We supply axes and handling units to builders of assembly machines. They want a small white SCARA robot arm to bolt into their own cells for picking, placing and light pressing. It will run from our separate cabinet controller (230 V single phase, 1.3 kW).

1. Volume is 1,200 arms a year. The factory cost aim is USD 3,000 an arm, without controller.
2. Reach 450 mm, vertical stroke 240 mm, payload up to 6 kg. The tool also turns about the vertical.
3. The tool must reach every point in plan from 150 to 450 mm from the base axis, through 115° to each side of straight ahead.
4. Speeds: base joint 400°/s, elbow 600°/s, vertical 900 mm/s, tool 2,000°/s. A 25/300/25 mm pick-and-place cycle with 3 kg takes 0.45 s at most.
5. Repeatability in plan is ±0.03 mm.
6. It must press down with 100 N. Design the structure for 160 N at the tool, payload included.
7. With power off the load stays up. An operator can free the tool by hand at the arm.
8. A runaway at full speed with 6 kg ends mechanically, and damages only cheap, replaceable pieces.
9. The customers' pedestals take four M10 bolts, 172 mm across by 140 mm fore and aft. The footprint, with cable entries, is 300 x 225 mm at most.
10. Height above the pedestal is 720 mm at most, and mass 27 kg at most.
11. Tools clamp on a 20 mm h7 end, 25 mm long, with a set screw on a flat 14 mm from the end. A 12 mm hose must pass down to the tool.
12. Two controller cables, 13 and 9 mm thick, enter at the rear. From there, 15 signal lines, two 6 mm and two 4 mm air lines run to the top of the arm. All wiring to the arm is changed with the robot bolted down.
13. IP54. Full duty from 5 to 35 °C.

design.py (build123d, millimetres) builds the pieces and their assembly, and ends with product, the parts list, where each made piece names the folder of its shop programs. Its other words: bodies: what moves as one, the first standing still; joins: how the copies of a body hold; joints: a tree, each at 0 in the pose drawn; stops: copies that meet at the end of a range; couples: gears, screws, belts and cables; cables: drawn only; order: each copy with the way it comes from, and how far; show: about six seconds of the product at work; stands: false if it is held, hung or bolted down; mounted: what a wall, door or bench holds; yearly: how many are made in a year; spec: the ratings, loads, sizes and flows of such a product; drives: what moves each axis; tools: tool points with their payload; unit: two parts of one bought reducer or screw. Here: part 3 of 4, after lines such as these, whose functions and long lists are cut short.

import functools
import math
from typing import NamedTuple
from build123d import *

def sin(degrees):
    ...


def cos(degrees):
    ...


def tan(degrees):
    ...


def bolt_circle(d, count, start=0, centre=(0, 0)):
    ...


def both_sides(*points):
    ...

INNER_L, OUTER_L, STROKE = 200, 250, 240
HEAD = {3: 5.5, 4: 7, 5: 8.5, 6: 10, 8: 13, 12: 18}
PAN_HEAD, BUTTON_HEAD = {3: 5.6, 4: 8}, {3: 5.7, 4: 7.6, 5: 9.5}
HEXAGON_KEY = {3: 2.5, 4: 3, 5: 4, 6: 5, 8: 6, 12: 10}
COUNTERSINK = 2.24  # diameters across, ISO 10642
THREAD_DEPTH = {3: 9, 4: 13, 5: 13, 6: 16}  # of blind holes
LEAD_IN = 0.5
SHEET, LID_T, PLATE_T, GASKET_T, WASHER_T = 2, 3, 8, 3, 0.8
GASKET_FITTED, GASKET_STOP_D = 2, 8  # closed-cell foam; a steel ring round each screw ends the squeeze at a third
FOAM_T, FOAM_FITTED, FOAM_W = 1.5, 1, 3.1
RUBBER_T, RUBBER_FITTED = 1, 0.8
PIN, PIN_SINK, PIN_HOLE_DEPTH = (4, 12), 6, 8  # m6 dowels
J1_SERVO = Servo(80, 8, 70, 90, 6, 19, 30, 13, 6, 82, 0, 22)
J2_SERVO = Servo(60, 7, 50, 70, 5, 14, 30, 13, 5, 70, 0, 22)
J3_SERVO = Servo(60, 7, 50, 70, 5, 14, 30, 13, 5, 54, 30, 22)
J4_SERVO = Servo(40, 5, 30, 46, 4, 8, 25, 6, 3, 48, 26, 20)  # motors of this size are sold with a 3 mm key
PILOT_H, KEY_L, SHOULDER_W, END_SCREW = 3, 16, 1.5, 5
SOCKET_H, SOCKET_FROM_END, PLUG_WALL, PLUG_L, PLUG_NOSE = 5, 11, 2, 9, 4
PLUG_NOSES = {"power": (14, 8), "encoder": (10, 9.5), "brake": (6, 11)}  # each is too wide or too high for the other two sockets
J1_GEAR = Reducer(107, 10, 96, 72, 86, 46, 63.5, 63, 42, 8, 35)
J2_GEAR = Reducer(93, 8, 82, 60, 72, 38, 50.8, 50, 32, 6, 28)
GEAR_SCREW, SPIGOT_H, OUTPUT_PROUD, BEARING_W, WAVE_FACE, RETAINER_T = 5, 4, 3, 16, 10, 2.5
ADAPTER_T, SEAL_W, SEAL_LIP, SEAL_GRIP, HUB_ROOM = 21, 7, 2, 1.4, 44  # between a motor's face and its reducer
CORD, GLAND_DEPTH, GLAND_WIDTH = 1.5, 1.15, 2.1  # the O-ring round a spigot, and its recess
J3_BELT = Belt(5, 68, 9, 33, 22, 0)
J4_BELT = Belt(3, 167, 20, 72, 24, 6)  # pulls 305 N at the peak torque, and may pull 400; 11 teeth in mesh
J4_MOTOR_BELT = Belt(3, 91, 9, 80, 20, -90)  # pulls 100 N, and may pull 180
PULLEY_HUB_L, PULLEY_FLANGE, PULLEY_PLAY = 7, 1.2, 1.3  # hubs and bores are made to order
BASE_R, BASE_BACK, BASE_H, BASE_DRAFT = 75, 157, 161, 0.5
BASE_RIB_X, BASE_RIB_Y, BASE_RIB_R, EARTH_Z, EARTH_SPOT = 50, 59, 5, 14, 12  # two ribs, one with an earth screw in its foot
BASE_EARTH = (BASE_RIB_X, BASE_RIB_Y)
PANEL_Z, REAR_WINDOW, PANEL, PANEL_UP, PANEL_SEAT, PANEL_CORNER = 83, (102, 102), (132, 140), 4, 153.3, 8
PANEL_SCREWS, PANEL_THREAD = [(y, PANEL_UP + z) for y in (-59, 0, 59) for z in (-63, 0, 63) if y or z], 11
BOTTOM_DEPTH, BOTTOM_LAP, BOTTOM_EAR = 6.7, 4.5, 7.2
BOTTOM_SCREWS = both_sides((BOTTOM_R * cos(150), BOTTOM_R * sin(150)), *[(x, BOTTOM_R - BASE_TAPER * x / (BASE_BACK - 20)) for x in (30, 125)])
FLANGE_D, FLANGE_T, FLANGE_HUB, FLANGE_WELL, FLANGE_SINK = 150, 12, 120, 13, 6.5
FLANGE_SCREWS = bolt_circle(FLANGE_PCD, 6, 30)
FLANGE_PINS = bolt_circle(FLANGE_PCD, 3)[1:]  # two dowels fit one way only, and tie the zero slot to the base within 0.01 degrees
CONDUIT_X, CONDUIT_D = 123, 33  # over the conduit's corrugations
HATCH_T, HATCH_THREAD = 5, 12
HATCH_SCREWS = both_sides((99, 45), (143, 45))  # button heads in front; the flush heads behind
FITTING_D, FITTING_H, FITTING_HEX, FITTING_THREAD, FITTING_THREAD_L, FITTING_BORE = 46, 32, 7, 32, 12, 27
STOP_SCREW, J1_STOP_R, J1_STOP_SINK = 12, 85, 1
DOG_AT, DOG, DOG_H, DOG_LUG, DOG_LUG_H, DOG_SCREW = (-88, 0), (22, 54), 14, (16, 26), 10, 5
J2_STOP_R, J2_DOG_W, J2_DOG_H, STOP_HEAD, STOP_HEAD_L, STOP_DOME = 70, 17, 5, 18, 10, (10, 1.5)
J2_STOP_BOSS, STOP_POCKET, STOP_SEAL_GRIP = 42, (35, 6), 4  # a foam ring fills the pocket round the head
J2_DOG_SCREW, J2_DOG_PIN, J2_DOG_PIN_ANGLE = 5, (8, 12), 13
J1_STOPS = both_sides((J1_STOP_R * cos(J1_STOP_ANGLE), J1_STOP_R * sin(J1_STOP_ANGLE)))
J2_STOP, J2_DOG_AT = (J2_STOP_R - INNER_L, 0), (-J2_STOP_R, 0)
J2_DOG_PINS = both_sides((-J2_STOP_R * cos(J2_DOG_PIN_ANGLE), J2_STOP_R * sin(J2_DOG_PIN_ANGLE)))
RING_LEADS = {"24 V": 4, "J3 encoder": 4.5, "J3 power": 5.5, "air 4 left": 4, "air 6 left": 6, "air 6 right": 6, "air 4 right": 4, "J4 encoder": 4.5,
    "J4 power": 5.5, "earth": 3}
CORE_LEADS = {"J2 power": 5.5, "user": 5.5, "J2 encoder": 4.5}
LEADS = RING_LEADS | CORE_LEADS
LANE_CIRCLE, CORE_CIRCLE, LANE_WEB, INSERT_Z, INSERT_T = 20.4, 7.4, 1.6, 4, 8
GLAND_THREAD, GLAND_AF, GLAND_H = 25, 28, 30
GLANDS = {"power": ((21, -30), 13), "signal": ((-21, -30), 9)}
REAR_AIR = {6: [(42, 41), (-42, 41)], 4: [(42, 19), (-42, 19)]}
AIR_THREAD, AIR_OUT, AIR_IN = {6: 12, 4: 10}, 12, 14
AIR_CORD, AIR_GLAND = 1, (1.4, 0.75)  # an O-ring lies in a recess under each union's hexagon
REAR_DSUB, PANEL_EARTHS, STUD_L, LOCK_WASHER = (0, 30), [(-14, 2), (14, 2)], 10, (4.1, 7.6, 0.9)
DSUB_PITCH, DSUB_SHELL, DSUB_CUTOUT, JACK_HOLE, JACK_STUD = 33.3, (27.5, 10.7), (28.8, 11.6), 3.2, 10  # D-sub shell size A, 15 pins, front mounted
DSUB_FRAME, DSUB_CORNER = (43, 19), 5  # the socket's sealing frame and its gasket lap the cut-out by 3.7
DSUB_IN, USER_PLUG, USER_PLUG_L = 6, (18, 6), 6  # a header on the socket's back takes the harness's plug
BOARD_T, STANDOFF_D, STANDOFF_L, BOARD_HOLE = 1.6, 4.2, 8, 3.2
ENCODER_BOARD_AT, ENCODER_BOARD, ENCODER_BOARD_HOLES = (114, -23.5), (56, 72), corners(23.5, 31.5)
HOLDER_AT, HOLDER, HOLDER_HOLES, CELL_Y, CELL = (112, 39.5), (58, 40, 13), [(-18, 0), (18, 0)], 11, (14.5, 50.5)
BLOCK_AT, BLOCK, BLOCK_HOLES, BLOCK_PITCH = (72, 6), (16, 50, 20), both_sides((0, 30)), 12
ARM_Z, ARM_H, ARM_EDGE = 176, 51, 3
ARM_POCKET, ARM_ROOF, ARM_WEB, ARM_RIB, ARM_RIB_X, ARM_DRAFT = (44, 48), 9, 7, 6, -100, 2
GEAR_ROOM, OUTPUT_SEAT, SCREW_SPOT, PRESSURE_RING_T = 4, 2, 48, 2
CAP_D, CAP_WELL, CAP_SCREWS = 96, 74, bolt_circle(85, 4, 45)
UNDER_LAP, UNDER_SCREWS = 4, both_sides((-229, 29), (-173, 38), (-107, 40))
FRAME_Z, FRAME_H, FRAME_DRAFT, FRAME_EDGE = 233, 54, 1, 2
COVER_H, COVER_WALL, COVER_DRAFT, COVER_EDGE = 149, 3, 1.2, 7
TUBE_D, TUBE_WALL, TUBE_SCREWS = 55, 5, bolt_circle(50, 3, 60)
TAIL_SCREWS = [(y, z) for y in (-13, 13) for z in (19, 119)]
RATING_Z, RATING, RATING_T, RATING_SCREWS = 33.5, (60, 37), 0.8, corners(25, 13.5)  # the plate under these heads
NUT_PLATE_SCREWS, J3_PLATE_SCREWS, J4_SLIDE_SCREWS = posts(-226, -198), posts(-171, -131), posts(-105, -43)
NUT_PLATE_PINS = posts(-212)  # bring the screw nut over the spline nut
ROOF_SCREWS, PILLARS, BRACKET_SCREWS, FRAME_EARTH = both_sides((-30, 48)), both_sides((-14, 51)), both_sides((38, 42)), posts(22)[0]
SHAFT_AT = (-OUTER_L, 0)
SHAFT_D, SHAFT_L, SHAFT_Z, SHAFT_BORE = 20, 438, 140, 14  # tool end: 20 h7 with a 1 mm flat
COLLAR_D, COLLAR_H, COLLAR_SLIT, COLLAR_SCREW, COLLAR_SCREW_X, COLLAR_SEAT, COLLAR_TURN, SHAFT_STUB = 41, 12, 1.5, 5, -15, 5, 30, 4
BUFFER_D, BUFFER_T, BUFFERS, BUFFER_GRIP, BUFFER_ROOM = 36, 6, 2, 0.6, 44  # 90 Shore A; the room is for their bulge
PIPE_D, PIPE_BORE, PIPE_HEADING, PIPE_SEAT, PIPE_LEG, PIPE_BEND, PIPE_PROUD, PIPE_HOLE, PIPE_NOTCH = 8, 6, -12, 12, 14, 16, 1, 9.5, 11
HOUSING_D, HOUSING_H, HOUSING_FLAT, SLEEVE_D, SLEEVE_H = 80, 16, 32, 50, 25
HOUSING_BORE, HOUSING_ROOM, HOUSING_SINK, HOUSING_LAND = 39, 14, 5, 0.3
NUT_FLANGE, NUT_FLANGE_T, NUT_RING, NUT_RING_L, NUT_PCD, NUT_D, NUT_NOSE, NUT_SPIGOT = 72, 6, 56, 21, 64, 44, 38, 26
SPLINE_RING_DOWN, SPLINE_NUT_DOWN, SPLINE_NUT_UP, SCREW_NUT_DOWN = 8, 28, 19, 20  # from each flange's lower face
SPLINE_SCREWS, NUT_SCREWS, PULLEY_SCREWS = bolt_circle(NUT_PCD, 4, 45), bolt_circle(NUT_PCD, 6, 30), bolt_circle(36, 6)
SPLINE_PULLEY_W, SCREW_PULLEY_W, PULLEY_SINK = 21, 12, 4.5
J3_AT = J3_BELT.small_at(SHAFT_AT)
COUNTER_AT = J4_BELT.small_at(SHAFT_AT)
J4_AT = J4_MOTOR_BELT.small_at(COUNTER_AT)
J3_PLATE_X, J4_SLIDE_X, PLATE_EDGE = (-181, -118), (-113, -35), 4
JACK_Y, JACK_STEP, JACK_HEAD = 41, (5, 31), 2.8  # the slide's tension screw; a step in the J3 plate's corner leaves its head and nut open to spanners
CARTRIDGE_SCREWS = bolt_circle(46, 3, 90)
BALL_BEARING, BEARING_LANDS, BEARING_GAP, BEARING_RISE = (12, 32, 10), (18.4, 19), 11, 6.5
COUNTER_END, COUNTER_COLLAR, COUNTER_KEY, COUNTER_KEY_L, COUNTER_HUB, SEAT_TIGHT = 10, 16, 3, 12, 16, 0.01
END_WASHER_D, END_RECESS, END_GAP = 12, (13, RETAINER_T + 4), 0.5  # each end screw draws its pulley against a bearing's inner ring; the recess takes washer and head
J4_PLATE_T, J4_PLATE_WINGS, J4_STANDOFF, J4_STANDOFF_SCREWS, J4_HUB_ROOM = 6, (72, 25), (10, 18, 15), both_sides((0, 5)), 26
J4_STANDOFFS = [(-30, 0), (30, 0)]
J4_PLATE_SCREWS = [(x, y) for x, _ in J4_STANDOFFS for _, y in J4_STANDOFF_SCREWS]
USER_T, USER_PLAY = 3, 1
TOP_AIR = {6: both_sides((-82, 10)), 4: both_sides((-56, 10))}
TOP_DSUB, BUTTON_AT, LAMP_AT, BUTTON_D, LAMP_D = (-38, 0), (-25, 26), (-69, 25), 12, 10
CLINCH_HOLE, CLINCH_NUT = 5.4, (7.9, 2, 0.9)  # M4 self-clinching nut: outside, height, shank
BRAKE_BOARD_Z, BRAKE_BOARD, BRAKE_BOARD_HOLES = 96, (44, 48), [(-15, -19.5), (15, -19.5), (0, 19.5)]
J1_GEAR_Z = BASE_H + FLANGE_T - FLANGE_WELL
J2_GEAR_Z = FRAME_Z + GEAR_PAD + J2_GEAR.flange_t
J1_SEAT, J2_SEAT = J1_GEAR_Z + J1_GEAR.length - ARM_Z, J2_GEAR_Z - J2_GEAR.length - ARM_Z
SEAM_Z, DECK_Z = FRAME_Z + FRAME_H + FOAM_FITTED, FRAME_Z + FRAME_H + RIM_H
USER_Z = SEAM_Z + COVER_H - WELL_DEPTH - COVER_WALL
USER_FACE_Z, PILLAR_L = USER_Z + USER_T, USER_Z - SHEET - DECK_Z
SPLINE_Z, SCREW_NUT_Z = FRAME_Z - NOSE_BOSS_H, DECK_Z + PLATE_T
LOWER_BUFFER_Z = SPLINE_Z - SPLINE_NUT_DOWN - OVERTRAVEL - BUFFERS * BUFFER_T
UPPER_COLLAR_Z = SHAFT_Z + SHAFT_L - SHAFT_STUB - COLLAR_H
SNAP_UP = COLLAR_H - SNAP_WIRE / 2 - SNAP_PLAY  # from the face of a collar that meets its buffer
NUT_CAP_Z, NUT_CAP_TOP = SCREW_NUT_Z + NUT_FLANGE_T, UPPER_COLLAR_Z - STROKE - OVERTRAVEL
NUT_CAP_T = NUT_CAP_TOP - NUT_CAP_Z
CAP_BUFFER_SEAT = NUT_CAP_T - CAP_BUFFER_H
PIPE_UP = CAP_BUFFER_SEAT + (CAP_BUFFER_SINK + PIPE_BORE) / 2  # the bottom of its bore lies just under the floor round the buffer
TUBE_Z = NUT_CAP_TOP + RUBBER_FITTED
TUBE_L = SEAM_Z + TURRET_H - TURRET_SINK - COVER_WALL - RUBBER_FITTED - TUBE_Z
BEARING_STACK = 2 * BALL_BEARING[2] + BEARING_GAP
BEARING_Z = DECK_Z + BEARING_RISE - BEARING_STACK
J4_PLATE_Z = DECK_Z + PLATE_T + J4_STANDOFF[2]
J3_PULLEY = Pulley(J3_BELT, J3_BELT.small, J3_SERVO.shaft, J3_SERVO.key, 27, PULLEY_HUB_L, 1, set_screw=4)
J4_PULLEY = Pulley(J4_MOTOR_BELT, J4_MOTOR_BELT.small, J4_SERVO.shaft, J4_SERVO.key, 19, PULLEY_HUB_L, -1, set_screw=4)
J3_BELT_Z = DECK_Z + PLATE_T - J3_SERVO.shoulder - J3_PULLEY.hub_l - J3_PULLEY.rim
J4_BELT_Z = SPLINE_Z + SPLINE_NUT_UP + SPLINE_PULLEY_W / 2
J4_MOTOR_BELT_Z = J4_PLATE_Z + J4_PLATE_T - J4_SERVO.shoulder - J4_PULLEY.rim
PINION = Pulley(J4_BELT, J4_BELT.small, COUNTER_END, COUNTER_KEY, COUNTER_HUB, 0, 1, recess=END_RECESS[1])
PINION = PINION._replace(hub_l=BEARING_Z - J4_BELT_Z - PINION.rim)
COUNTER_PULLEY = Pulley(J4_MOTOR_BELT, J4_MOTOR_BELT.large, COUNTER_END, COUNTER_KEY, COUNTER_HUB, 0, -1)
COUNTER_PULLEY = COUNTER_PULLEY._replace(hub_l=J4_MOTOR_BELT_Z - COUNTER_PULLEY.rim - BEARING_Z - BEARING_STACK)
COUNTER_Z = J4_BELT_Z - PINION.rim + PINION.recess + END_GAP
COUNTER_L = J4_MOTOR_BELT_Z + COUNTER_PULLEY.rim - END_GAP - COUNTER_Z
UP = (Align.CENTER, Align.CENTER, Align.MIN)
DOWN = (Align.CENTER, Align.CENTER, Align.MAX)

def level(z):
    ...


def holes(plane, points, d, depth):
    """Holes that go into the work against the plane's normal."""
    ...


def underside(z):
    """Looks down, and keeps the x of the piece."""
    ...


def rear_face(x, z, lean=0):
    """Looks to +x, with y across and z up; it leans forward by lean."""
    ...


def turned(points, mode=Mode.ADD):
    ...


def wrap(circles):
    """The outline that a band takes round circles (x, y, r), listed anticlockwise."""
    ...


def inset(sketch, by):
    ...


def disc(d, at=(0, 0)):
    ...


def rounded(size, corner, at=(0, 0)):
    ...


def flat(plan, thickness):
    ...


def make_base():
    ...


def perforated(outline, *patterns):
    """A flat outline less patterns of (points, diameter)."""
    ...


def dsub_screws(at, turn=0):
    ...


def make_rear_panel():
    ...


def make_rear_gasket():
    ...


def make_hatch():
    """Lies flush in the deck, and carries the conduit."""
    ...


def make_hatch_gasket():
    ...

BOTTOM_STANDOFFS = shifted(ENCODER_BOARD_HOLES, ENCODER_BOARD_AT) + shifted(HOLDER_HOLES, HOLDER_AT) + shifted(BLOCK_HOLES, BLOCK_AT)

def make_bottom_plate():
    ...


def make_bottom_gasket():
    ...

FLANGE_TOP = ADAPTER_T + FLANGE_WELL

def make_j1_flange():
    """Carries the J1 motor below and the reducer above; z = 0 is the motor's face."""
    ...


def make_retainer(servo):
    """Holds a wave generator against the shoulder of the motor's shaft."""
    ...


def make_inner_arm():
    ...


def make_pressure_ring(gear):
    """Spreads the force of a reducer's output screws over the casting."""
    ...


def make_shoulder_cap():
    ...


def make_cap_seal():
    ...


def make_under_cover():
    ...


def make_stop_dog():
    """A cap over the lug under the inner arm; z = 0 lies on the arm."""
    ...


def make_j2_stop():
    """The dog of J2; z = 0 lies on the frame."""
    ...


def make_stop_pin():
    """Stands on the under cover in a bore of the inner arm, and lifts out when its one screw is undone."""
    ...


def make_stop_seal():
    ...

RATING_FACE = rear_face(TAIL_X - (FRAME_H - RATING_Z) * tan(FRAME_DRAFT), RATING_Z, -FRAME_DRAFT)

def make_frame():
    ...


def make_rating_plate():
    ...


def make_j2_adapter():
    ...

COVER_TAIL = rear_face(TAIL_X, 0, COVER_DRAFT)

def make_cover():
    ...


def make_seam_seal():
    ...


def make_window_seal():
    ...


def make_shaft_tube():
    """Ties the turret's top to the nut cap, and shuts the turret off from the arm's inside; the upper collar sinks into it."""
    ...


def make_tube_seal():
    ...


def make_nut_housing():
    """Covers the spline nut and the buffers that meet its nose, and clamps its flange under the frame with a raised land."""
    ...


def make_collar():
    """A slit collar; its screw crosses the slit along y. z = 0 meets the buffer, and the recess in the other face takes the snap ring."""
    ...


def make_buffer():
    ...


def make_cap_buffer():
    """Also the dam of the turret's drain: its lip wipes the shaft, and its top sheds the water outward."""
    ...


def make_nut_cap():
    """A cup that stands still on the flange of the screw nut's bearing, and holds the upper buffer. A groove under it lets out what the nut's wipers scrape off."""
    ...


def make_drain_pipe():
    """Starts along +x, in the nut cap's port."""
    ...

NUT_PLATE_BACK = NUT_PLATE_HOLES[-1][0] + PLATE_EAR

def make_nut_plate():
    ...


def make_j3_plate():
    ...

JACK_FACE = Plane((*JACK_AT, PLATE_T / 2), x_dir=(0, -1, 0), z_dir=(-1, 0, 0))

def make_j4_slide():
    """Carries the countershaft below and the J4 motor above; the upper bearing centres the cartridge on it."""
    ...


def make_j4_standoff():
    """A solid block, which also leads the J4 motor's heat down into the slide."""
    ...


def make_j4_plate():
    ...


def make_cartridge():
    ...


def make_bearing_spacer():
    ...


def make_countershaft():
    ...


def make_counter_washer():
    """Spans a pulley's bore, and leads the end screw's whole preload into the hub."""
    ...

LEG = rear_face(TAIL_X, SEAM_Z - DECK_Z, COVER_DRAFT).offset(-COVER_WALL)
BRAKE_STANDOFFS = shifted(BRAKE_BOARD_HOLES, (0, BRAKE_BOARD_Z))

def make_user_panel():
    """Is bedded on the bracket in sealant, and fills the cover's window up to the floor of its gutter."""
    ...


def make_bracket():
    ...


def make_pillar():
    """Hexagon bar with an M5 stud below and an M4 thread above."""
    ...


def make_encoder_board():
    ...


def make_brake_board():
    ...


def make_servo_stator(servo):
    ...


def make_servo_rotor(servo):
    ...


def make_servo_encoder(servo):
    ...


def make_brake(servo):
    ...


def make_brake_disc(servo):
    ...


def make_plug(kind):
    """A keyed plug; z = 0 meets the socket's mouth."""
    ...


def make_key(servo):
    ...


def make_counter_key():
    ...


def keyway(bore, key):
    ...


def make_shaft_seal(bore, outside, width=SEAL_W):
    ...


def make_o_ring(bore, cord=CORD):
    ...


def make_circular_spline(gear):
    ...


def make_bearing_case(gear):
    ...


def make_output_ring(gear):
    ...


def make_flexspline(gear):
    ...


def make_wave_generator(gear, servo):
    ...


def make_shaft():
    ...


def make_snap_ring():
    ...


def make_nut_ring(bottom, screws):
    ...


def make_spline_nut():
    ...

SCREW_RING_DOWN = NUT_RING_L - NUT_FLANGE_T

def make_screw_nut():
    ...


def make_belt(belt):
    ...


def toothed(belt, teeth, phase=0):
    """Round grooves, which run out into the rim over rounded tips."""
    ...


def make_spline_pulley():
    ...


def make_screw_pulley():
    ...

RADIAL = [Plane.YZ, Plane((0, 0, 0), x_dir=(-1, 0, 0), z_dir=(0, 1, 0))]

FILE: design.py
def make_pulley(pulley):
    """z = 0 is the belt's middle."""
    belt, reach = pulley.belt, pulley.rim + pulley.hub_l
    with BuildPart() as wheel:
        extrude(toothed(belt, pulley.teeth, belt.small_phase * pulley.flanged), amount=(belt.width + PULLEY_PLAY) / 2, dir=(0, 0, 1), both=True)
        if pulley.flanged:
            with Locations(*[(0, 0, side * (pulley.rim - PULLEY_FLANGE / 2)) for side in (1, -1)]):
                Cylinder(belt.outside(pulley.teeth) / 2 + 2.5, PULLEY_FLANGE)
        with Locations((0, 0, pulley.hub_z)):
            Cylinder(pulley.hub / 2, pulley.hub_l)
        holes(level(reach), [(0, 0)], pulley.bore, 2 * reach)
        keyway(pulley.bore, pulley.key)
        if pulley.recess:
            holes(underside(-pulley.rim), [(0, 0)], END_RECESS[0], pulley.recess)
        if pulley.set_screw:
            for plane in RADIAL:
                holes(plane.offset(pulley.hub), [(0, pulley.hub_z)], pulley.set_screw, pulley.hub)
    return wheel.part


def make_bearing_ring(inner):
    bore, outside, width = BALL_BEARING
    seat, land = (bore, BEARING_LANDS[0]) if inner else (outside, BEARING_LANDS[1])
    with BuildPart() as ring:
        turned([(seat, 0, 0.3), (land, 0), (land, width), (seat, width, 0.3)])
    return ring.part


# Bought: fittings. z = 0 is the panel's outer face

def hexagon(z, across, height):
    with BuildSketch(level(z)) as flats:
        RegularPolygon(across / 2, 6, major_radius=False)
    extrude(flats.sketch, amount=height)


def make_nut(d, across, height):
    with BuildPart() as nut:
        hexagon(0, across, height)
        holes(level(height), [(0, 0)], d, height)
    return nut.part

def make_conduit_fitting():
    with BuildPart() as fitting:
        hexagon(0, FITTING_D, FITTING_HEX)
        turned([(FITTING_BORE, -FITTING_THREAD_L), (FITTING_THREAD, -FITTING_THREAD_L, LEAD_IN), (FITTING_THREAD, 0), (FITTING_D - 5, 0),
            (FITTING_D - 5, FITTING_HEX + 1.5), (FITTING_D, FITTING_HEX + 1.5, LEAD_IN),
                (FITTING_D, FITTING_H), (FITTING_BORE, FITTING_H)])
        fillet(fitting.edges().group_by(Axis.Z)[-1].sort_by(SortBy.RADIUS)[-1], 5.5)
        holes(level(FITTING_H), [(0, 0)], FITTING_BORE, FITTING_H)
        holes(level(FITTING_H), [(0, 0)], CONDUIT_D + 0.4, FITTING_H / 2)
    return fitting.part


def lanes():
    """Where each lead lies in the conduit."""
    places, along = dict(zip(CORE_LEADS, bolt_circle(CORE_CIRCLE, len(CORE_LEADS), 60))), -(LEADS["24 V"] + LANE_WEB) / 2
    for name, d in RING_LEADS.items():
        places[name] = bolt_circle(LANE_CIRCLE, 1, math.degrees((2 * along + d + LANE_WEB) / LANE_CIRCLE))[0]
        along += d + LANE_WEB
    return places


def make_harness_insert():
    """Grips each lead where it enters the conduit."""
    return flat(perforated(disc(FITTING_BORE + 0.8), *[([at], LEADS[name] + 0.1) for name, at in lanes().items()]), INSERT_T)


def make_gland(cable_d):
    with BuildPart() as gland:
        hexagon(0, GLAND_AF, 6)
        hexagon(12, GLAND_AF, GLAND_H - 19)
        turned([(0, -9), (GLAND_THREAD, -9, LEAD_IN), (GLAND_THREAD, 12), (GLAND_AF - 0.5, 12), (GLAND_AF - 0.5, GLAND_H), (0, GLAND_H)])
        fillet(gland.edges().group_by(Axis.Z)[-1], 5)
        holes(level(GLAND_H), [(0, 0)], 17, 1)
        holes(level(GLAND_H), [(0, 0)], cable_d + 0.1, GLAND_H)
        holes(level(6), [(0, 0)], 21, GLAND_H)
    return gland.part


def make_air_union(tube):
    thread = AIR_THREAD[tube]
    with BuildPart() as union:
        hexagon(0, thread + 4, 3)
        holes(underside(0), [(0, 0)], thread + 2 * AIR_GLAND[0], AIR_GLAND[1])
        turned([(0, -AIR_IN), (thread - 2, -AIR_IN), (thread - 2, 2 - AIR_IN), (thread, 2 - AIR_IN), (thread, AIR_OUT - 2.5, LEAD_IN), (tube + 2, AIR_OUT - 2.5),
            (tube + 2, AIR_OUT - 1.5), (thread - 0.5, AIR_OUT - 1.5), (thread - 0.5, AIR_OUT, 0.3), (0, AIR_OUT)])
        holes(level(AIR_OUT), [(0, 0)], tube + 0.1, AIR_OUT + AIR_IN)
    return union.part


def make_dsub():
    with BuildPart() as dsub:
        extrude(perforated(rounded(DSUB_FRAME, DSUB_CORNER), (dsub_screws((0, 0)), 3.1)), amount=1, dir=(0, 0, 1))
        with BuildSketch(level(1)):
            Trapezoid(25.2, 8, 80)
            fillet(vertices(), 2)
        extrude(amount=5)
        with BuildSketch():
            RectangleRounded(*DSUB_SHELL, 2.5)
        extrude(amount=-DSUB_IN)
        extrude(rounded(USER_PLUG, 1).moved(Pos(Z=-DSUB_IN)), amount=PLUG_NOSE, dir=(0, 0, 1), mode=Mode.SUBTRACT)
        holes(level(6), [(2.74 * (k - 3.5), -1.42) for k in range(8)] + [(2.74 * (k - 3), 1.42) for k in range(7)], 1.1, 4)
    return dsub.part


def make_dsub_gasket():
    """It hugs the jack screws, and so seals them."""
    return flat(perforated(rounded(DSUB_FRAME, DSUB_CORNER) - rounded(DSUB_SHELL, 2.5), (dsub_screws((0, 0)), 3)), RUBBER_T)


def make_user_plug():
    """z = 0 meets the back of a user socket."""
    with BuildPart() as plug:
        extrude(inset(rounded(USER_PLUG, 1), -1), amount=USER_PLUG_L, dir=(0, 0, 1))
        extrude(inset(rounded(USER_PLUG, 1), -0.02), amount=PLUG_NOSE, dir=(0, 0, -1))
    return plug.part


def make_standoff(d, across, length, stud):
    with BuildPart() as standoff:
        hexagon(0, across, length)
        Cylinder(d / 2, stud, align=DOWN)
        holes(level(length), [(0, 0)], d, min(length - 1, THREAD_DEPTH[d]))
    return standoff.part


def make_panel_part(d, head_h, depth, dome):
    """A push button or lamp in a threaded barrel."""
    with BuildPart() as part:
        turned([(0, head_h + dome), (d - 3, head_h + dome, 0.8 * dome), (d - 3, head_h), (d + 2, head_h, LEAD_IN), (d + 2, 0), (d, 0), (d, 4 - depth),
            (d - 3, 4 - depth), (d - 3, -depth), (0, -depth)])
    return part.part


CELL_Z = 1.5 + CELL[0] / 2


def make_cell_holder():
    """Two AA-size lithium cells snap in between its lips."""
    with BuildPart() as holder:
        Box(*HOLDER, align=UP)
        with Locations(*[(0, side * CELL_Y, CELL_Z) for side in (1, -1)]):
            Cylinder(CELL[0] / 2, CELL[1], rotation=(0, 90, 0), mode=Mode.SUBTRACT)
            Box(CELL[1], CELL[0] - 0.7, HOLDER[2], align=UP, mode=Mode.SUBTRACT)
        holes(level(HOLDER[2]), HOLDER_HOLES, 6.2, HOLDER[2] - BOARD_T)
        holes(level(BOARD_T), HOLDER_HOLES, BOARD_HOLE, BOARD_T)
    return holder.part


def make_cell():
    d, half = CELL[0], CELL[1] / 2
    with BuildPart() as cell:
        turned([(0, -half), (d, -half, 0.4), (d, half - 1.2, 0.4), (5, half - 1.2), (5, half), (0, half)])
    return cell.part


def make_plug_block():
    """Four keyed plugs that join the motors' leads to the controller's cable."""
    with BuildPart() as block:
        Box(8, BLOCK[1] + 18, BOARD_T, align=UP)
        Box(*BLOCK, align=UP)
        with Locations((0, 0, BLOCK[2])):
            with GridLocations(0, BLOCK_PITCH, 1, 4):
                Box(BLOCK[0] - 3, BLOCK_PITCH - 1.5, PLUG_L, align=UP)
        holes(level(BOARD_T), BLOCK_HOLES, BOARD_HOLE, BOARD_T)
    return block.part


def make_ring_terminal():
    with BuildPart() as lug:
        extrude(perforated(wrap([(0, 0, 4.25), (8, 0, 1.5)]), ([(0, 0)], 4.3)), amount=WASHER_T, dir=(0, 0, 1))
        with Locations((12, 0, 2.2)):
            Cylinder(2.2, 10, rotation=(0, 90, 0))
    return lug.part


def make_sleeve(bore, outside, length):
    with BuildPart() as sleeve:
        turned([(bore, 0), (outside, 0), (outside, length), (bore, length)])
    return sleeve.part


def make_stud():
    with BuildPart() as stud:
        turned([(0, 0), (4, 0), (4, STUD_L, 0.45), (0, STUD_L)])
    return stud.part


def make_clinch_nut():
    outside, height, shank = CLINCH_NUT
    with BuildPart() as nut:
        turned([(4, -shank), (CLINCH_HOLE, -shank), (CLINCH_HOLE, 0), (outside, 0), (outside, height), (4, height)])
    return nut.part


def make_pin(d, length):
    with BuildPart() as pin:
        turned([(0, 0), (d + SEAT_TIGHT, 0, 0.4), (d + SEAT_TIGHT, length, 0.4), (0, length)])
    return pin.part


# Bought: screws. z = 0 bears on the work, and the shank points to -z

@functools.cache
def make_screw(standard, d, length):
    key = HEXAGON_KEY[d] if standard == "ISO4762" else HEXAGON_KEY[d] - 0.5 - (d > 4) / 2 - (standard == "ISO4026") / 2
    top = {"ISO4762": d, "ISO7380": 0.55 * d, "ISO7045": 0.3 + 0.7 * d, "ISO4017": 0.7 * d}.get(standard, 0)
    head = {"ISO4762": [(d, 0), (HEAD[d], 0), (HEAD[d], d, d / 10)],
            "ISO7380": [(d, 0), (BUTTON_HEAD.get(d), 0), (BUTTON_HEAD.get(d), top)],
            "ISO7045": [(d, 0), (PAN_HEAD.get(d), 0), (PAN_HEAD.get(d), top)],
            "ISO10642": [(d, -0.62 * d), (COUNTERSINK * d, 0)]}.get(standard, [(d, 0)])
    with BuildPart() as screw:
        turned([(0, -length), (d, -length, min(0.12 * d, 0.6)), *head, (0, head[-1][1])])
        if standard in ("ISO7380", "ISO7045"):
            fillet(screw.edges().group_by(Axis.Z)[-1], (0.85 if standard == "ISO7380" else 0.55) * top)
        if standard == "ISO4017":
            hexagon(0, HEAD[d], top)
        elif standard == "ISO7045":
            with BuildSketch(level(top)):
                Rectangle(d, d / 4)
                Rectangle(d / 4, d)
            extrude(amount=-d / 2, mode=Mode.SUBTRACT)
        else:
            with BuildSketch(level(top)):
                RegularPolygon(key / 2, 6, major_radius=False)
            extrude(amount=-d / 2, mode=Mode.SUBTRACT)
    return screw.part


# Places

FLIP = Rot(180, 0, 0)
J1_DRIVE = Pos(0, 0, J1_GEAR_Z - ADAPTER_T)
J2_DRIVE = Pos(-INNER_L, 0, J2_GEAR_Z + ADAPTER_T) * Rot(0, 180, 0)
J1_UNIT, J2_UNIT = J1_DRIVE * Pos(Z=ADAPTER_T), J2_DRIVE * Pos(Z=ADAPTER_T)
ARM, ELBOW = Pos(Z=ARM_Z), Pos(-INNER_L, 0)
FRAME, DECK, COVER, USER, USER_FACE = [ELBOW * Pos(Z=z) for z in (FRAME_Z, DECK_Z, SEAM_Z, USER_Z, USER_FACE_Z)]
QUILL, COUNTER = ELBOW * Pos(*SHAFT_AT), ELBOW * Pos(*COUNTER_AT)
SPLINE, SCREW_NUT = QUILL * Pos(Z=SPLINE_Z), QUILL * Pos(Z=SCREW_NUT_Z)
SPLINE_PULLEY, SCREW_PULLEY = SPLINE * Pos(Z=SPLINE_NUT_UP), SCREW_NUT * Pos(Z=-SCREW_NUT_DOWN) * FLIP
J3_DRIVE = DECK * Pos(*J3_AT, PLATE_T) * FLIP
J4_SLIDE, J4_MOUNT = COUNTER * Pos(Z=DECK_Z), ELBOW * Pos(*J4_AT, J4_PLATE_Z)
J4_DRIVE = J4_MOUNT * Pos(Z=J4_PLATE_T) * FLIP
PULLEYS = {"J3 pulley": (J3_PULLEY, ELBOW * Pos(*J3_AT, J3_BELT_Z)), "Pinion": (PINION, COUNTER * Pos(Z=J4_BELT_Z)),
           "Counter pulley": (COUNTER_PULLEY, COUNTER * Pos(Z=J4_MOTOR_BELT_Z)), "J4 pulley": (J4_PULLEY, ELBOW * Pos(*J4_AT, J4_MOTOR_BELT_Z))}
BEARINGS = [COUNTER * Pos(Z=z) for z in (BEARING_Z, BEARING_Z + BEARING_STACK - BALL_BEARING[2])]
COUNTER_KEYS = [COUNTER * Pos(Z=z) for z in (COUNTER_Z, COUNTER_Z + COUNTER_L - COUNTER_KEY_L)]
END_WASHERS = [COUNTER * Pos(Z=COUNTER_Z - END_GAP) * FLIP, COUNTER * Pos(Z=COUNTER_Z + COUNTER_L + END_GAP)]
JACKS = [DECK * rear_face(NUT_PLATE_BACK - OUTER_L, PLATE_T / 2).location, J4_SLIDE * JACK_FACE.location]
JACK_REACH = [J3_PLATE_X[0] - NUT_PLATE_BACK + OUTER_L, J4_SLIDE_X[0] - J3_PLATE_X[1] + JACK_STEP[0]]  # both heads bear on the J3 motor plate
COLLARS = [QUILL * Pos(Z=LOWER_BUFFER_Z) * FLIP, QUILL * Pos(Z=UPPER_COLLAR_Z) * Rot(0, 0, COLLAR_TURN)]
NUT_CAP, TUBE = QUILL * Pos(Z=NUT_CAP_Z), QUILL * Pos(Z=TUBE_Z)
PIPE = NUT_CAP * Rot(0, 0, PIPE_HEADING) * Pos(NUT_FLANGE / 2 - PIPE_SEAT, 0, PIPE_UP)
SQUEEZED = Pos(Z=(RUBBER_FITTED - RUBBER_T) / 2)
REAR = rear_face(PANEL_SEAT + GASKET_FITTED + SHEET, PANEL_Z).location
BOTTOM = Pos(Z=BOTTOM_DEPTH - GASKET_FITTED - SHEET)
SHELF = BOTTOM * Pos(Z=STANDOFF_L)
ENCODER_BOARD_PLACE = SHELF * Pos(*ENCODER_BOARD_AT)
LEG_INWARD = DECK * LEG.location * Rot(0, 180, 0)
BRAKE_BOARD_PLACE = LEG_INWARD * Pos(0, BRAKE_BOARD_Z, STANDOFF_L)
HATCH_PLACE = Pos(Z=BASE_H - HATCH_T)
FITTINGS = [Pos(CONDUIT_X, 0, BASE_H), USER_FACE]
PANEL_BACKS = [Pos(Z=-SHEET), Pos(Z=-SHEET - USER_T)]  # from the face of the rear panel, and of the user panel
DSUB_SEATS = [REAR * Pos(*REAR_DSUB), USER_FACE * Pos(*TOP_DSUB) * Rot(0, 0, 90)]
DSUBS = [seat * Pos(Z=RUBBER_FITTED) for seat in DSUB_SEATS]
AIR = {tube: [REAR * Pos(*at) for at in REAR_AIR[tube]] + [USER_FACE * Pos(*at) * Rot(0, 0, 30) for at in TOP_AIR[tube]] for tube in AIR_THREAD}
AIR_NUTS = {tube: [place * PANEL_BACKS[k // 2] * Pos(Z=-3) for k, place in enumerate(AIR[tube])] for tube in AIR}
USER_PLUGS = [place * Pos(Z=-DSUB_IN) * FLIP for place in DSUBS]
EARTH_STUDS = [REAR * Pos(*at) * FLIP for at in PANEL_EARTHS]
LUGS = {"to the arm": EARTH_STUDS[0] * Pos(Z=SHEET) * Rot(0, 0, 180), "base": Pos(*BASE_EARTH, EARTH_Z) * Rot(0, 180, 0) * Rot(0, 0, -90),
        "arm": DECK * Pos(*FRAME_EARTH) * Rot(0, 0, 180), "to the base": EARTH_STUDS[0] * Pos(Z=SHEET + WASHER_T) * Rot(0, 0, -45),
        "supply": EARTH_STUDS[1] * Pos(Z=SHEET)}
LOCK_WASHERS = [place * Pos(Z=WASHER_T) for place in list(LUGS.values())[1:]]
J1_RING, J2_RING = ARM * Pos(Z=J1_SEAT + ARM_WEB), ARM * ELBOW * Pos(Z=J2_SEAT - ARM_WEB) * FLIP
DOG_PLACE, J2_DOG_PLACE = ARM * Pos(*DOG_AT) * FLIP, FRAME * FLIP
SERVOS = {"J1": (J1_SERVO, J1_DRIVE), "J2": (J2_SERVO, J2_DRIVE), "J3": (J3_SERVO, J3_DRIVE), "J4": (J4_SERVO, J4_DRIVE)}
SOCKETS = {kind: {joint: drive * servo.sockets[kind].location for joint, (servo, drive) in SERVOS.items() if kind in servo.sockets} for kind in PLUG_NOSES}


def on(place, points, z=0, turn=Location()):
    return [place * Pos(x, y, z) * turn for x, y in points]


JACK_NUTS = [nut for seat, back in zip(DSUB_SEATS, PANEL_BACKS) for nut in on(seat * back, dsub_screws((0, 0)), 0, FLIP * Rot(0, 0, 90))]


def set_screws(name):
    pulley, place = PULLEYS[name]
    return "ISO4026", pulley.set_screw, 4, [place * plane.offset(tip + 4).location * Pos(0, pulley.hub_z) for plane, tip in zip(RADIAL, pulley.set_screws)]


SLOT_WASHERS = {"Nut plate washer": on(DECK, NUT_PLATE_SCREWS, PLATE_T), "J3 plate washer": on(DECK, J3_PLATE_SCREWS, PLATE_T),
                "J4 slide washer": on(DECK, J4_SLIDE_SCREWS, PLATE_T), "J4 plate washer": on(J4_MOUNT, J4_PLATE_SCREWS, J4_PLATE_T)}
GASKET_STOPS = {"Bottom gasket stop": on(BOTTOM, BOTTOM_SCREWS, SHEET), "Rear gasket stop": on(REAR, PANEL_SCREWS, -SHEET - GASKET_FITTED),
                "Hatch gasket stop": on(HATCH_PLACE, HATCH_SCREWS, -GASKET_FITTED)}
# The earth screws have spring washers, and those of the cover a nylon patch. All others go in with medium threadlocker, which also seals their holes.
SCREWS = {  # standard, thread, length, places
    "Flange screw": ("ISO4762", 6, 16, on(J1_DRIVE, FLANGE_SCREWS, FLANGE_TOP - FLANGE_SINK)),
    "J1 motor screw": ("ISO4762", 6, 20, on(J1_DRIVE, J1_SERVO.screws, -J1_SERVO.flange, FLIP)),
    "J1 retainer screw": ("ISO4762", END_SCREW, 12, on(J1_UNIT, [(0, 0)], WAVE_FACE + RETAINER_T)),
    "J1 reducer screw": ("ISO4762", GEAR_SCREW, 20, on(J1_UNIT, J1_GEAR.screws, J1_GEAR.flange_t)),
    "J1 output screw": ("ISO4762", 8, 20, on(J1_RING, J1_GEAR.output_screws, PRESSURE_RING_T)),
    "J1 stop screw": ("ISO4762", STOP_SCREW, 20, on(Pos(Z=BASE_H), J1_STOPS, -J1_STOP_SINK)),
    "Dog screw": ("ISO10642", DOG_SCREW, 12, on(DOG_PLACE, [(0, 0)], DOG_H)),
    "Cap screw": ("ISO10642", 3, 10, on(ARM, CAP_SCREWS, ARM_H)),
    "Under cover screw": ("ISO10642", 3, 10, on(ARM, UNDER_SCREWS, 0, FLIP)),
    "J2 stop screw": ("ISO10642", 3, 10, on(ARM, [J2_STOP], 0, FLIP)),
    "J2 dog screw": ("ISO10642", J2_DOG_SCREW, 12, on(J2_DOG_PLACE, [J2_DOG_AT], J2_DOG_H)),
    "J2 motor screw": ("ISO4762", 5, 16, on(J2_DRIVE, J2_SERVO.screws, -J2_SERVO.flange, FLIP)),
    "J2 retainer screw": ("ISO4762", END_SCREW, 12, on(J2_UNIT, [(0, 0)], WAVE_FACE + RETAINER_T)),
    "J2 reducer screw": ("ISO4762", GEAR_SCREW, 40, on(J2_DRIVE, J2_GEAR.screws, 0, FLIP)),
    "J2 output screw": ("ISO4762", 6, 20, on(J2_RING, J2_GEAR.output_screws, PRESSURE_RING_T)),
    "Housing screw": ("ISO4762", 4, 25, on(SPLINE, SPLINE_SCREWS, HOUSING_SINK - HOUSING_H, FLIP)),
    "Spline pulley screw": ("ISO4762", 4, 25, on(SPLINE_PULLEY, PULLEY_SCREWS, SPLINE_PULLEY_W - PULLEY_SINK)),
    "Screw pulley screw": ("ISO4762", 4, 16, on(SCREW_PULLEY, PULLEY_SCREWS, SCREW_PULLEY_W - PULLEY_SINK)),
    "Nut flange screw": ("ISO4762", 4, 30, on(NUT_CAP, NUT_SCREWS, NUT_CAP_T)),
    "Tube screw": ("ISO10642", 3, 20, on(NUT_CAP, TUBE_SCREWS, 0, FLIP)),
    "Turret screw": ("ISO7380", 3, 10, on(TUBE, TUBE_SCREWS, TUBE_L + RUBBER_FITTED + COVER_WALL)),
    "Nut plate screw": ("ISO4762", 4, 16, on(DECK, NUT_PLATE_SCREWS, PLATE_T + WASHER_T)),
    "Tension screw": ("ISO4017", 4, 16, [place * Pos(Z=reach - JACK_HEAD) for place, reach in zip(JACKS, JACK_REACH)]),
    "J3 plate screw": ("ISO4762", 4, 16, on(DECK, J3_PLATE_SCREWS, PLATE_T + WASHER_T)),
    "J3 motor screw": ("ISO4762", 5, 16, on(J3_DRIVE, J3_SERVO.screws, -J3_SERVO.flange, FLIP)),
    "J4 slide screw": ("ISO4762", 4, 16, on(DECK, J4_SLIDE_SCREWS, PLATE_T + WASHER_T)),
    "Cartridge screw": ("ISO7380", 4, 16, on(J4_SLIDE, CARTRIDGE_SCREWS, PLATE_T)),
    "Counter screw": ("ISO4762", 4, 12, [place * Pos(Z=RETAINER_T) for place in END_WASHERS]),
    "J4 plate screw": ("ISO4762", 4, 30, on(J4_MOUNT, J4_PLATE_SCREWS, J4_PLATE_T + WASHER_T)),
    "J4 motor screw": ("ISO4762", 4, 12, on(J4_DRIVE, J4_SERVO.screws, -J4_SERVO.flange, FLIP)),
    **{f"{name} set screw": set_screws(name) for name, (pulley, _) in PULLEYS.items() if pulley.set_screw},
    "Collar screw": ("ISO7380", COLLAR_SCREW, 16, [place * Plane.XZ.offset(COLLAR_SEAT).location * Pos(COLLAR_SCREW_X, COLLAR_H / 2) for place in COLLARS]),
    "Bracket screw": ("ISO4762", 4, 10, on(DECK, BRACKET_SCREWS, SHEET)),
    "Pillar screw": ("ISO7380", 4, 10, on(USER, PILLARS)),
    "Roof screw": ("ISO7380", 4, 8, on(USER, ROOF_SCREWS, COVER_WALL)),
    "Tail screw": ("ISO7045", 4, 8, on(COVER * COVER_TAIL.location, TAIL_SCREWS)),
    "Rating plate screw": ("ISO7045", 3, 6, on(FRAME * RATING_FACE.location, RATING_SCREWS, RATING_T)),
    "Brake board screw": ("ISO7380", 3, 6, on(BRAKE_BOARD_PLACE, BRAKE_BOARD_HOLES, BOARD_T)),
    "Earth screw": ("ISO7380", 4, 8, [place * Pos(Z=LOCK_WASHER[2]) for place in LOCK_WASHERS[:2]]),
    "Shelf screw": ("ISO7380", 3, 6, on(SHELF, BOTTOM_STANDOFFS, BOARD_T)),
    "Bottom screw": ("ISO7380", 4, 12, on(BOTTOM, BOTTOM_SCREWS, 0, FLIP)),
    "Panel screw": ("ISO7380", 4, 12, on(REAR, PANEL_SCREWS)),
    "Hatch front screw": ("ISO7380", 4, 16, on(HATCH_PLACE, HATCH_SCREWS[:2], HATCH_T)),
    "Hatch rear screw": ("ISO10642", 4, 16, on(HATCH_PLACE, HATCH_SCREWS[2:], HATCH_T)),
}


def screws(name):
    *size, places = SCREWS[name]
    return [place * make_screw(*size) for place in places]


def several(shape, places):
    return [place * shape for place in places]


if __name__ == "__main__":
    washer, clinch_standoff, gasket_stop = make_sleeve(4.3, 9, WASHER_T), make_sleeve(3, STANDOFF_D, STANDOFF_L), make_sleeve(4.1, GASKET_STOP_D, GASKET_FITTED)
    assembly = Compound(children=[
        make_base(),  # Base-1
        J1_DRIVE * make_j1_flange(),  # J1 flange-1
        Pos(Z=BASE_H - GLAND_DEPTH / 2) * make_o_ring(FLANGE_HUB),  # Flange O-ring-1
        *several(make_pin(*PIN), on(Pos(Z=BASE_H), FLANGE_PINS, -PIN_SINK)),  # Flange pin
        *screws("Flange screw"),  # Flange screw
        *screws("J1 stop screw"),  # J1 stop screw
        REAR * Pos(Z=-SHEET) * make_rear_panel(),  # Rear panel-1
        REAR * Pos(Z=-SHEET - GASKET_T) * make_rear_gasket(),  # Rear gasket-1
        *several(gasket_stop, GASKET_STOPS["Rear gasket stop"]),  # Rear gasket stop
        *screws("Panel screw"),  # Panel screw
        HATCH_PLACE * make_hatch(),  # Hatch-1
        HATCH_PLACE * Pos(Z=-GASKET_T) * make_hatch_gasket(),  # Hatch gasket-1
        *several(gasket_stop, GASKET_STOPS["Hatch gasket stop"]),  # Hatch gasket stop
        *screws("Hatch front screw"),  # Hatch front screw
        *screws("Hatch rear screw"),  # Hatch rear screw
        REAR * Pos(*GLANDS["power"][0]) * make_gland(GLANDS["power"][1]),  # Cable gland-1
        REAR * Pos(*GLANDS["signal"][0]) * make_gland(GLANDS["signal"][1]),  # Signal gland-1
        *several(make_nut(GLAND_THREAD, 32, 6), on(REAR, [at for at, _ in GLANDS.values()], -SHEET - 6)),  # Gland nut
        BOTTOM * make_bottom_plate(),  # Bottom plate-1
        BOTTOM * Pos(Z=SHEET) * make_bottom_gasket(),  # Bottom gasket-1
        *several(gasket_stop, GASKET_STOPS["Bottom gasket stop"]),  # Bottom gasket stop
        *screws("Bottom screw"),  # Bottom screw
        *several(clinch_standoff, on(BOTTOM, BOTTOM_STANDOFFS)),  # Shelf standoff
        ENCODER_BOARD_PLACE * make_encoder_board(),  # Encoder board-1
        SHELF * Pos(*HOLDER_AT) * make_cell_holder(),  # Cell holder-1
        *several(make_cell(), on(SHELF * Pos(*HOLDER_AT), both_sides((0, CELL_Y)), CELL_Z, Rot(0, 90, 0))),  # Backup cell
        SHELF * Pos(*BLOCK_AT) * make_plug_block(),  # Motor plug block-1
        *screws("Shelf screw"),  # Shelf screw

        J1_DRIVE * make_servo_stator(J1_SERVO),  # J1 stator-1
        J1_DRIVE * make_servo_rotor(J1_SERVO),  # J1 rotor-1
        J1_DRIVE * make_servo_encoder(J1_SERVO),  # J1 encoder-1
        *screws("J1 motor screw"),  # J1 motor screw
        J1_DRIVE * Pos(Z=PILOT_H) * make_shaft_seal(J1_SERVO.journal, J1_GEAR.seal_d),  # J1 shaft seal-1
        J1_DRIVE * make_key(J1_SERVO),  # J1 key-1
        J1_UNIT * make_wave_generator(J1_GEAR, J1_SERVO),  # J1 wave generator-1

        J1_UNIT * Pos(Z=WAVE_FACE) * make_retainer(J1_SERVO),  # J1 retainer-1
        *screws("J1 retainer screw"),  # J1 retainer screw
        J1_UNIT * Pos(Z=-GLAND_DEPTH / 2) * make_o_ring(J1_GEAR.spigot),  # J1 O-ring-1
        J1_UNIT * make_circular_spline(J1_GEAR),  # J1 circular spline-1
        J1_UNIT * make_flexspline(J1_GEAR),  # J1 flexspline-1
        J1_UNIT * make_bearing_case(J1_GEAR),  # J1 crossed roller outer ring-1
        J1_UNIT * make_output_ring(J1_GEAR),  # J1 crossed roller inner ring-1
        J1_UNIT * Pos(Z=J1_GEAR.length - OUTPUT_PROUD) * FLIP * make_shaft_seal(J1_GEAR.output_d, J1_GEAR.output_d + 12, 4),  # J1 output seal-1
        *screws("J1 reducer screw"),  # J1 reducer screw

        ARM * make_inner_arm(),  # Inner arm-1
        J1_RING * make_pressure_ring(J1_GEAR),  # J1 pressure ring-1
        *screws("J1 output screw"),  # J1 output screw
        ARM * Pos(Z=ARM_H - LID_T) * make_shoulder_cap(),  # Shoulder cap-1
        ARM * Pos(Z=ARM_H - LID_T - FOAM_FITTED) * make_cap_seal(),  # Cap seal-1
        *screws("Cap screw"),  # Cap screw
        ARM * Pos(Z=LID_T) * FLIP * make_under_cover(),  # Under cover-1
        *screws("Under cover screw"),  # Under cover screw
        DOG_PLACE * make_stop_dog(),  # Stop dog-1
        *screws("Dog screw"),  # Dog screw
        ARM * Pos(*J2_STOP, LID_T) * make_stop_pin(),  # J2 stop pin-1
        ARM * Pos(*J2_STOP, ARM_H - STOP_POCKET[1]) * make_stop_seal(),  # J2 stop seal-1
        *screws("J2 stop screw"),  # J2 stop screw

        J2_DRIVE * make_j2_adapter(),  # J2 adapter-1
        J2_DRIVE * make_servo_stator(J2_SERVO),  # J2 stator-1
        J2_DRIVE * make_servo_rotor(J2_SERVO),  # J2 rotor-1
        J2_DRIVE * make_servo_encoder(J2_SERVO),  # J2 encoder-1
        *screws("J2 motor screw"),  # J2 motor screw
        J2_DRIVE * Pos(Z=PILOT_H) * make_shaft_seal(J2_SERVO.journal, J2_GEAR.seal_d),  # J2 shaft seal-1
        J2_DRIVE * make_key(J2_SERVO),  # J2 key-1
        J2_UNIT * make_wave_generator(J2_GEAR, J2_SERVO),  # J2 wave generator-1
        J2_UNIT * Pos(Z=WAVE_FACE) * make_retainer(J2_SERVO),  # J2 retainer-1
        *screws("J2 retainer screw"),  # J2 retainer screw
        J2_UNIT * Pos(Z=-GLAND_DEPTH / 2) * make_o_ring(J2_GEAR.spigot),  # J2 O-ring-1
        J2_UNIT * make_circular_spline(J2_GEAR),  # J2 circular spline-1
        J2_UNIT * make_flexspline(J2_GEAR),  # J2 flexspline-1
        J2_UNIT * make_bearing_case(J2_GEAR),  # J2 crossed roller outer ring-1
        J2_UNIT * make_output_ring(J2_GEAR),  # J2 crossed roller inner ring-1
        J2_UNIT * Pos(Z=J2_GEAR.length - OUTPUT_PROUD) * FLIP * make_shaft_seal(J2_GEAR.output_d, J2_GEAR.output_d + 12, 4),  # J2 output seal-1
        *screws("J2 reducer screw"),  # J2 reducer screw
        J2_RING * make_pressure_ring(J2_GEAR),  # J2 pressure ring-1
        *screws("J2 output screw"),  # J2 output screw

        FRAME * make_frame(),  # Outer arm frame-1
        J2_DOG_PLACE * make_j2_stop(),  # J2 stop-1
        *several(make_pin(*J2_DOG_PIN), on(FRAME, J2_DOG_PINS, -J2_DOG_H)),  # J2 dog pin
        *screws("J2 dog screw"),  # J2 dog screw
        FRAME * RATING_FACE.location * make_rating_plate(),  # Rating plate-1
        *screws("Rating plate screw"),  # Rating plate screw
        COVER * make_cover(),  # Cover-1
        COVER * Pos(Z=-FOAM_FITTED) * make_seam_seal(),  # Seam seal-1
        USER * make_window_seal(),  # Window seal-1
        TUBE * make_shaft_tube(),  # Shaft tube-1
        *several(make_tube_seal(), [TUBE * Pos(Z=z) * SQUEEZED for z in (-RUBBER_FITTED, TUBE_L)]),  # Tube seal
        *screws("Tube screw"),  # Tube screw
        PIPE * make_drain_pipe(),  # Drain pipe-1
        *screws("Turret screw"),  # Turret screw
        *screws("Roof screw"),  # Roof screw
        *screws("Tail screw"),  # Tail screw
        DECK * make_bracket(),  # Conduit bracket-1
        USER * make_user_panel(),  # User panel-1
        *screws("Bracket screw"),  # Bracket screw
        *several(make_clinch_nut(), on(LEG_INWARD, TAIL_SCREWS, SHEET) + on(USER, ROOF_SCREWS, -SHEET, FLIP)),  # Clinch nut
        *several(make_pillar(), on(DECK, PILLARS)),  # Pillar
        *screws("Pillar screw"),  # Pillar screw
        *several(clinch_standoff, on(LEG_INWARD, BRAKE_STANDOFFS)),  # Board standoff
        BRAKE_BOARD_PLACE * make_brake_board(),  # Brake board-1
        *screws("Brake board screw"),  # Brake board screw
        USER_FACE * Pos(*BUTTON_AT) * make_panel_part(BUTTON_D, 1.5, 16, 0.5),  # Brake release button-1
        USER * Pos(*BUTTON_AT, -SHEET - 3) * make_nut(BUTTON_D, 14, 3),  # Button nut-1
        USER_FACE * Pos(*LAMP_AT) * make_panel_part(LAMP_D, 12, 16, 2),  # Indicator lamp-1
        USER * Pos(*LAMP_AT, -SHEET - 2) * make_nut(LAMP_D, 13, 2),  # Lamp nut-1

        QUILL * Pos(Z=SHAFT_Z) * make_shaft(),  # Shaft-1
        *several(make_collar(), COLLARS),  # Stop collar
        *screws("Collar screw"),  # Collar screw
        *several(make_snap_ring(), [place * Pos(Z=SNAP_UP) for place in COLLARS]),  # Snap ring
        *several(make_buffer(), [QUILL * Pos(Z=LOWER_BUFFER_Z + k * BUFFER_T) for k in reversed(range(BUFFERS))]),  # Buffer
        NUT_CAP * make_nut_cap(),  # Nut cap-1
        NUT_CAP * Pos(Z=CAP_BUFFER_SEAT) * make_cap_buffer(),  # Cap buffer-1
        SPLINE * make_nut_ring(-SPLINE_RING_DOWN, SPLINE_SCREWS),  # Spline nut bearing-1
        SPLINE * make_spline_nut(),  # Spline nut-1
        SPLINE * make_nut_housing(),  # Nut housing-1
        *screws("Housing screw"),  # Housing screw
        SPLINE_PULLEY * make_spline_pulley(),  # Spline pulley-1
        *screws("Spline pulley screw"),  # Spline pulley screw
        SCREW_NUT * make_nut_ring(-SCREW_RING_DOWN, NUT_SCREWS),  # Screw nut bearing-1
        SCREW_NUT * make_screw_nut(),  # Screw nut-1
        *screws("Nut flange screw"),  # Nut flange screw
        SCREW_PULLEY * make_screw_pulley(),  # Screw pulley-1
        *screws("Screw pulley screw"),  # Screw pulley screw
        QUILL * Pos(Z=DECK_Z) * make_nut_plate(),  # Nut plate-1
        *several(make_pin(*PIN), on(DECK, NUT_PLATE_PINS, -PIN_SINK)),  # Nut plate pin
        *several(washer, SLOT_WASHERS["Nut plate washer"]),  # Nut plate washer
        *screws("Nut plate screw"),  # Nut plate screw

        DECK * Pos(*J3_AT) * make_j3_plate(),  # J3 motor plate-1
        *several(washer, SLOT_WASHERS["J3 plate washer"]),  # J3 plate washer
        *screws("J3 plate screw"),  # J3 plate screw
        *screws("Tension screw"),  # Tension screw
        *several(make_nut(4, 7, 3.2), JACKS),  # Tension nut
        J3_DRIVE * make_servo_stator(J3_SERVO),  # J3 stator-1
        J3_DRIVE * make_servo_rotor(J3_SERVO),  # J3 rotor-1
        J3_DRIVE * make_brake(J3_SERVO),  # J3 brake-1
        J3_DRIVE * make_brake_disc(J3_SERVO),  # J3 brake disc-1
        J3_DRIVE * make_servo_encoder(J3_SERVO),  # J3 encoder-1
        *screws("J3 motor screw"),  # J3 motor screw
        J3_DRIVE * make_key(J3_SERVO),  # J3 key-1
        PULLEYS["J3 pulley"][1] * make_pulley(J3_PULLEY),  # J3 pulley-1
        *screws("J3 pulley set screw"),  # J3 pulley set screw
        QUILL * Pos(Z=J3_BELT_Z) * Rot(0, 0, J3_BELT.heading) * make_belt(J3_BELT),  # J3 belt-1

        J4_SLIDE * make_j4_slide(),  # J4 slide-1
        *several(washer, SLOT_WASHERS["J4 slide washer"]),  # J4 slide washer
        *screws("J4 slide screw"),  # J4 slide screw
        J4_SLIDE * make_cartridge(),  # Bearing cartridge-1
        *screws("Cartridge screw"),  # Cartridge screw
        *several(make_bearing_ring(False), BEARINGS),  # Counter bearing outer ring
        *several(make_bearing_ring(True), BEARINGS),  # Counter bearing inner ring
        BEARINGS[1] * Pos(Z=-BEARING_GAP) * make_bearing_spacer(),  # Bearing spacer-1
        COUNTER * Pos(Z=COUNTER_Z) * make_countershaft(),  # Countershaft-1
        PULLEYS["Pinion"][1] * make_pulley(PINION),  # Pinion-1
        PULLEYS["Counter pulley"][1] * make_pulley(COUNTER_PULLEY),  # Counter pulley-1
        *several(make_counter_key(), COUNTER_KEYS),  # Counter key
        *several(make_counter_washer(), END_WASHERS),  # Counter washer
        *screws("Counter screw"),  # Counter screw
        QUILL * Pos(Z=J4_BELT_Z) * Rot(0, 0, J4_BELT.heading) * make_belt(J4_BELT),  # J4 belt-1
        *several(make_j4_standoff(), on(J4_MOUNT, J4_STANDOFFS, -J4_STANDOFF[2])),  # J4 standoff
        J4_MOUNT * make_j4_plate(),  # J4 motor plate-1
        *several(washer, SLOT_WASHERS["J4 plate washer"]),  # J4 plate washer
        *screws("J4 plate screw"),  # J4 plate screw
        J4_DRIVE * make_servo_stator(J4_SERVO),  # J4 stator-1
        J4_DRIVE * make_servo_rotor(J4_SERVO),  # J4 rotor-1
        J4_DRIVE * make_brake(J4_SERVO),  # J4 brake-1
        J4_DRIVE * make_brake_disc(J4_SERVO),  # J4 brake disc-1
        J4_DRIVE * make_servo_encoder(J4_SERVO),  # J4 encoder-1
        *screws("J4 motor screw"),  # J4 motor screw
        J4_DRIVE * make_key(J4_SERVO),  # J4 key-1
        PULLEYS["J4 pulley"][1] * make_pulley(J4_PULLEY),  # J4 pulley-1
        *screws("J4 pulley set screw"),  # J4 pulley set screw
        COUNTER * Pos(Z=J4_MOTOR_BELT_Z) * Rot(0, 0, J4_MOTOR_BELT.heading) * make_belt(J4_MOTOR_BELT),  # J4 motor belt-1

        *several(make_plug("power"), SOCKETS["power"].values()),  # Motor plug
        *several(make_plug("encoder"), SOCKETS["encoder"].values()),  # Encoder plug
        *several(make_plug("brake"), SOCKETS["brake"].values()),  # Brake plug
        *several(make_conduit_fitting(), FITTINGS),  # Conduit fitting
        *several(make_harness_insert(), [FITTINGS[0] * Pos(Z=INSERT_Z + INSERT_T) * Rot(0, 180, 0), FITTINGS[1] * Pos(Z=INSERT_Z)]),  # Harness insert
        USER * Pos(Z=-SHEET - 6) * make_nut(FITTING_THREAD, 41, 6),  # Conduit nut-1
        *several(make_air_union(6), AIR[6]),  # Air union 6
        *several(make_o_ring(AIR_THREAD[6], AIR_CORD), [place * Pos(Z=AIR_GLAND[1] / 2) for place in AIR[6]]),  # Air O-ring 6
        *several(make_nut(AIR_THREAD[6], 14, 3), AIR_NUTS[6]),  # Air nut 6
        *several(make_air_union(4), AIR[4]),  # Air union 4
        *several(make_o_ring(AIR_THREAD[4], AIR_CORD), [place * Pos(Z=AIR_GLAND[1] / 2) for place in AIR[4]]),  # Air O-ring 4
        *several(make_nut(AIR_THREAD[4], 12, 3), AIR_NUTS[4]),  # Air nut 4
        *several(make_dsub(), DSUBS),  # User socket
        *several(make_dsub_gasket(), [seat * SQUEEZED for seat in DSUB_SEATS]),  # Socket gasket
        *several(make_user_plug(), USER_PLUGS),  # User plug
        *several(make_standoff(3, 4.5, 5, JACK_STUD), [jack for place in DSUBS for jack in on(place, dsub_screws((0, 0)), 1)]),  # Jack screw
        *several(make_nut(3, 5.5, 2.4), JACK_NUTS),  # Jack nut
        *several(make_ring_terminal(), LUGS.values()),  # Earth terminal
        *several(make_sleeve(*LOCK_WASHER), LOCK_WASHERS),  # Earth washer
        *screws("Earth screw"),  # Earth screw
        *several(make_stud(), EARTH_STUDS),  # Earth stud
        *several(make_nut(4, 7, 3.2), [place * Pos(Z=LOCK_WASHER[2]) for place in LOCK_WASHERS[2:]]),  # Earth nut
    ])


# Harness

def spot(place, x=0, y=0, z=0):
    return (place * Pos(x, y, z)).position


def run(body, d, *knees):
    """A cable's way through corner points, with bends of three diameters and more."""
    knees = [Vector(knee) for knee in knees]
    ways = [(b - a).normalized() for a, b in zip(knees, knees[1:])]
    through = [(knees[0], ways[0])]
    for knee, before, after in zip(knees[1:], ways, ways[1:]):
        lead = 3.15 * d * tan(before.get_angle(after) / 2)
        through += [(knee - before * lead, before), (knee + after * lead, after)]
    through.append((knees[-1], ways[-1]))
    kept = [point for point, last in zip(through, [None, *through]) if not last or (point[0] - last[0]).dot(last[1]) > 0.5 or point is through[-1]]
    return [[body, [round(v, 2) for v in at], [round(v, 3) for v in way]] for at, way in kept]


ARCH = [("base", CONDUIT_X, BASE_H + FITTING_H / 2, 90), ("base", CONDUIT_X, 215, 90), ("base", 108, 352, 101), ("base", 64, 495, 115), ("inner arm", 11, 564, 142),
        ("inner arm", -71, 588, 180), ("inner arm", -142, 566, 212), ("inner arm", -188, 514, 243), ("inner arm", -INNER_L, USER_FACE_Z + FITTING_H + 2, 270),
        ("inner arm", -INNER_L, USER_FACE_Z + FITTING_H / 2, 270)]
LANES = lanes()


def arch(lane=(0, 0)):
    """Along the conduit, from the base to the elbow."""
    u, v = lane
    return [[body, [round(x - u * sin(way), 2), round(v, 2), round(z + u * cos(way), 2)], [round(cos(way), 3), 0, round(sin(way), 3)]] for body, x, z, way in ARCH]


def cable(d, finish, through):
    return {"d": d, "finish": finish, "through": through}
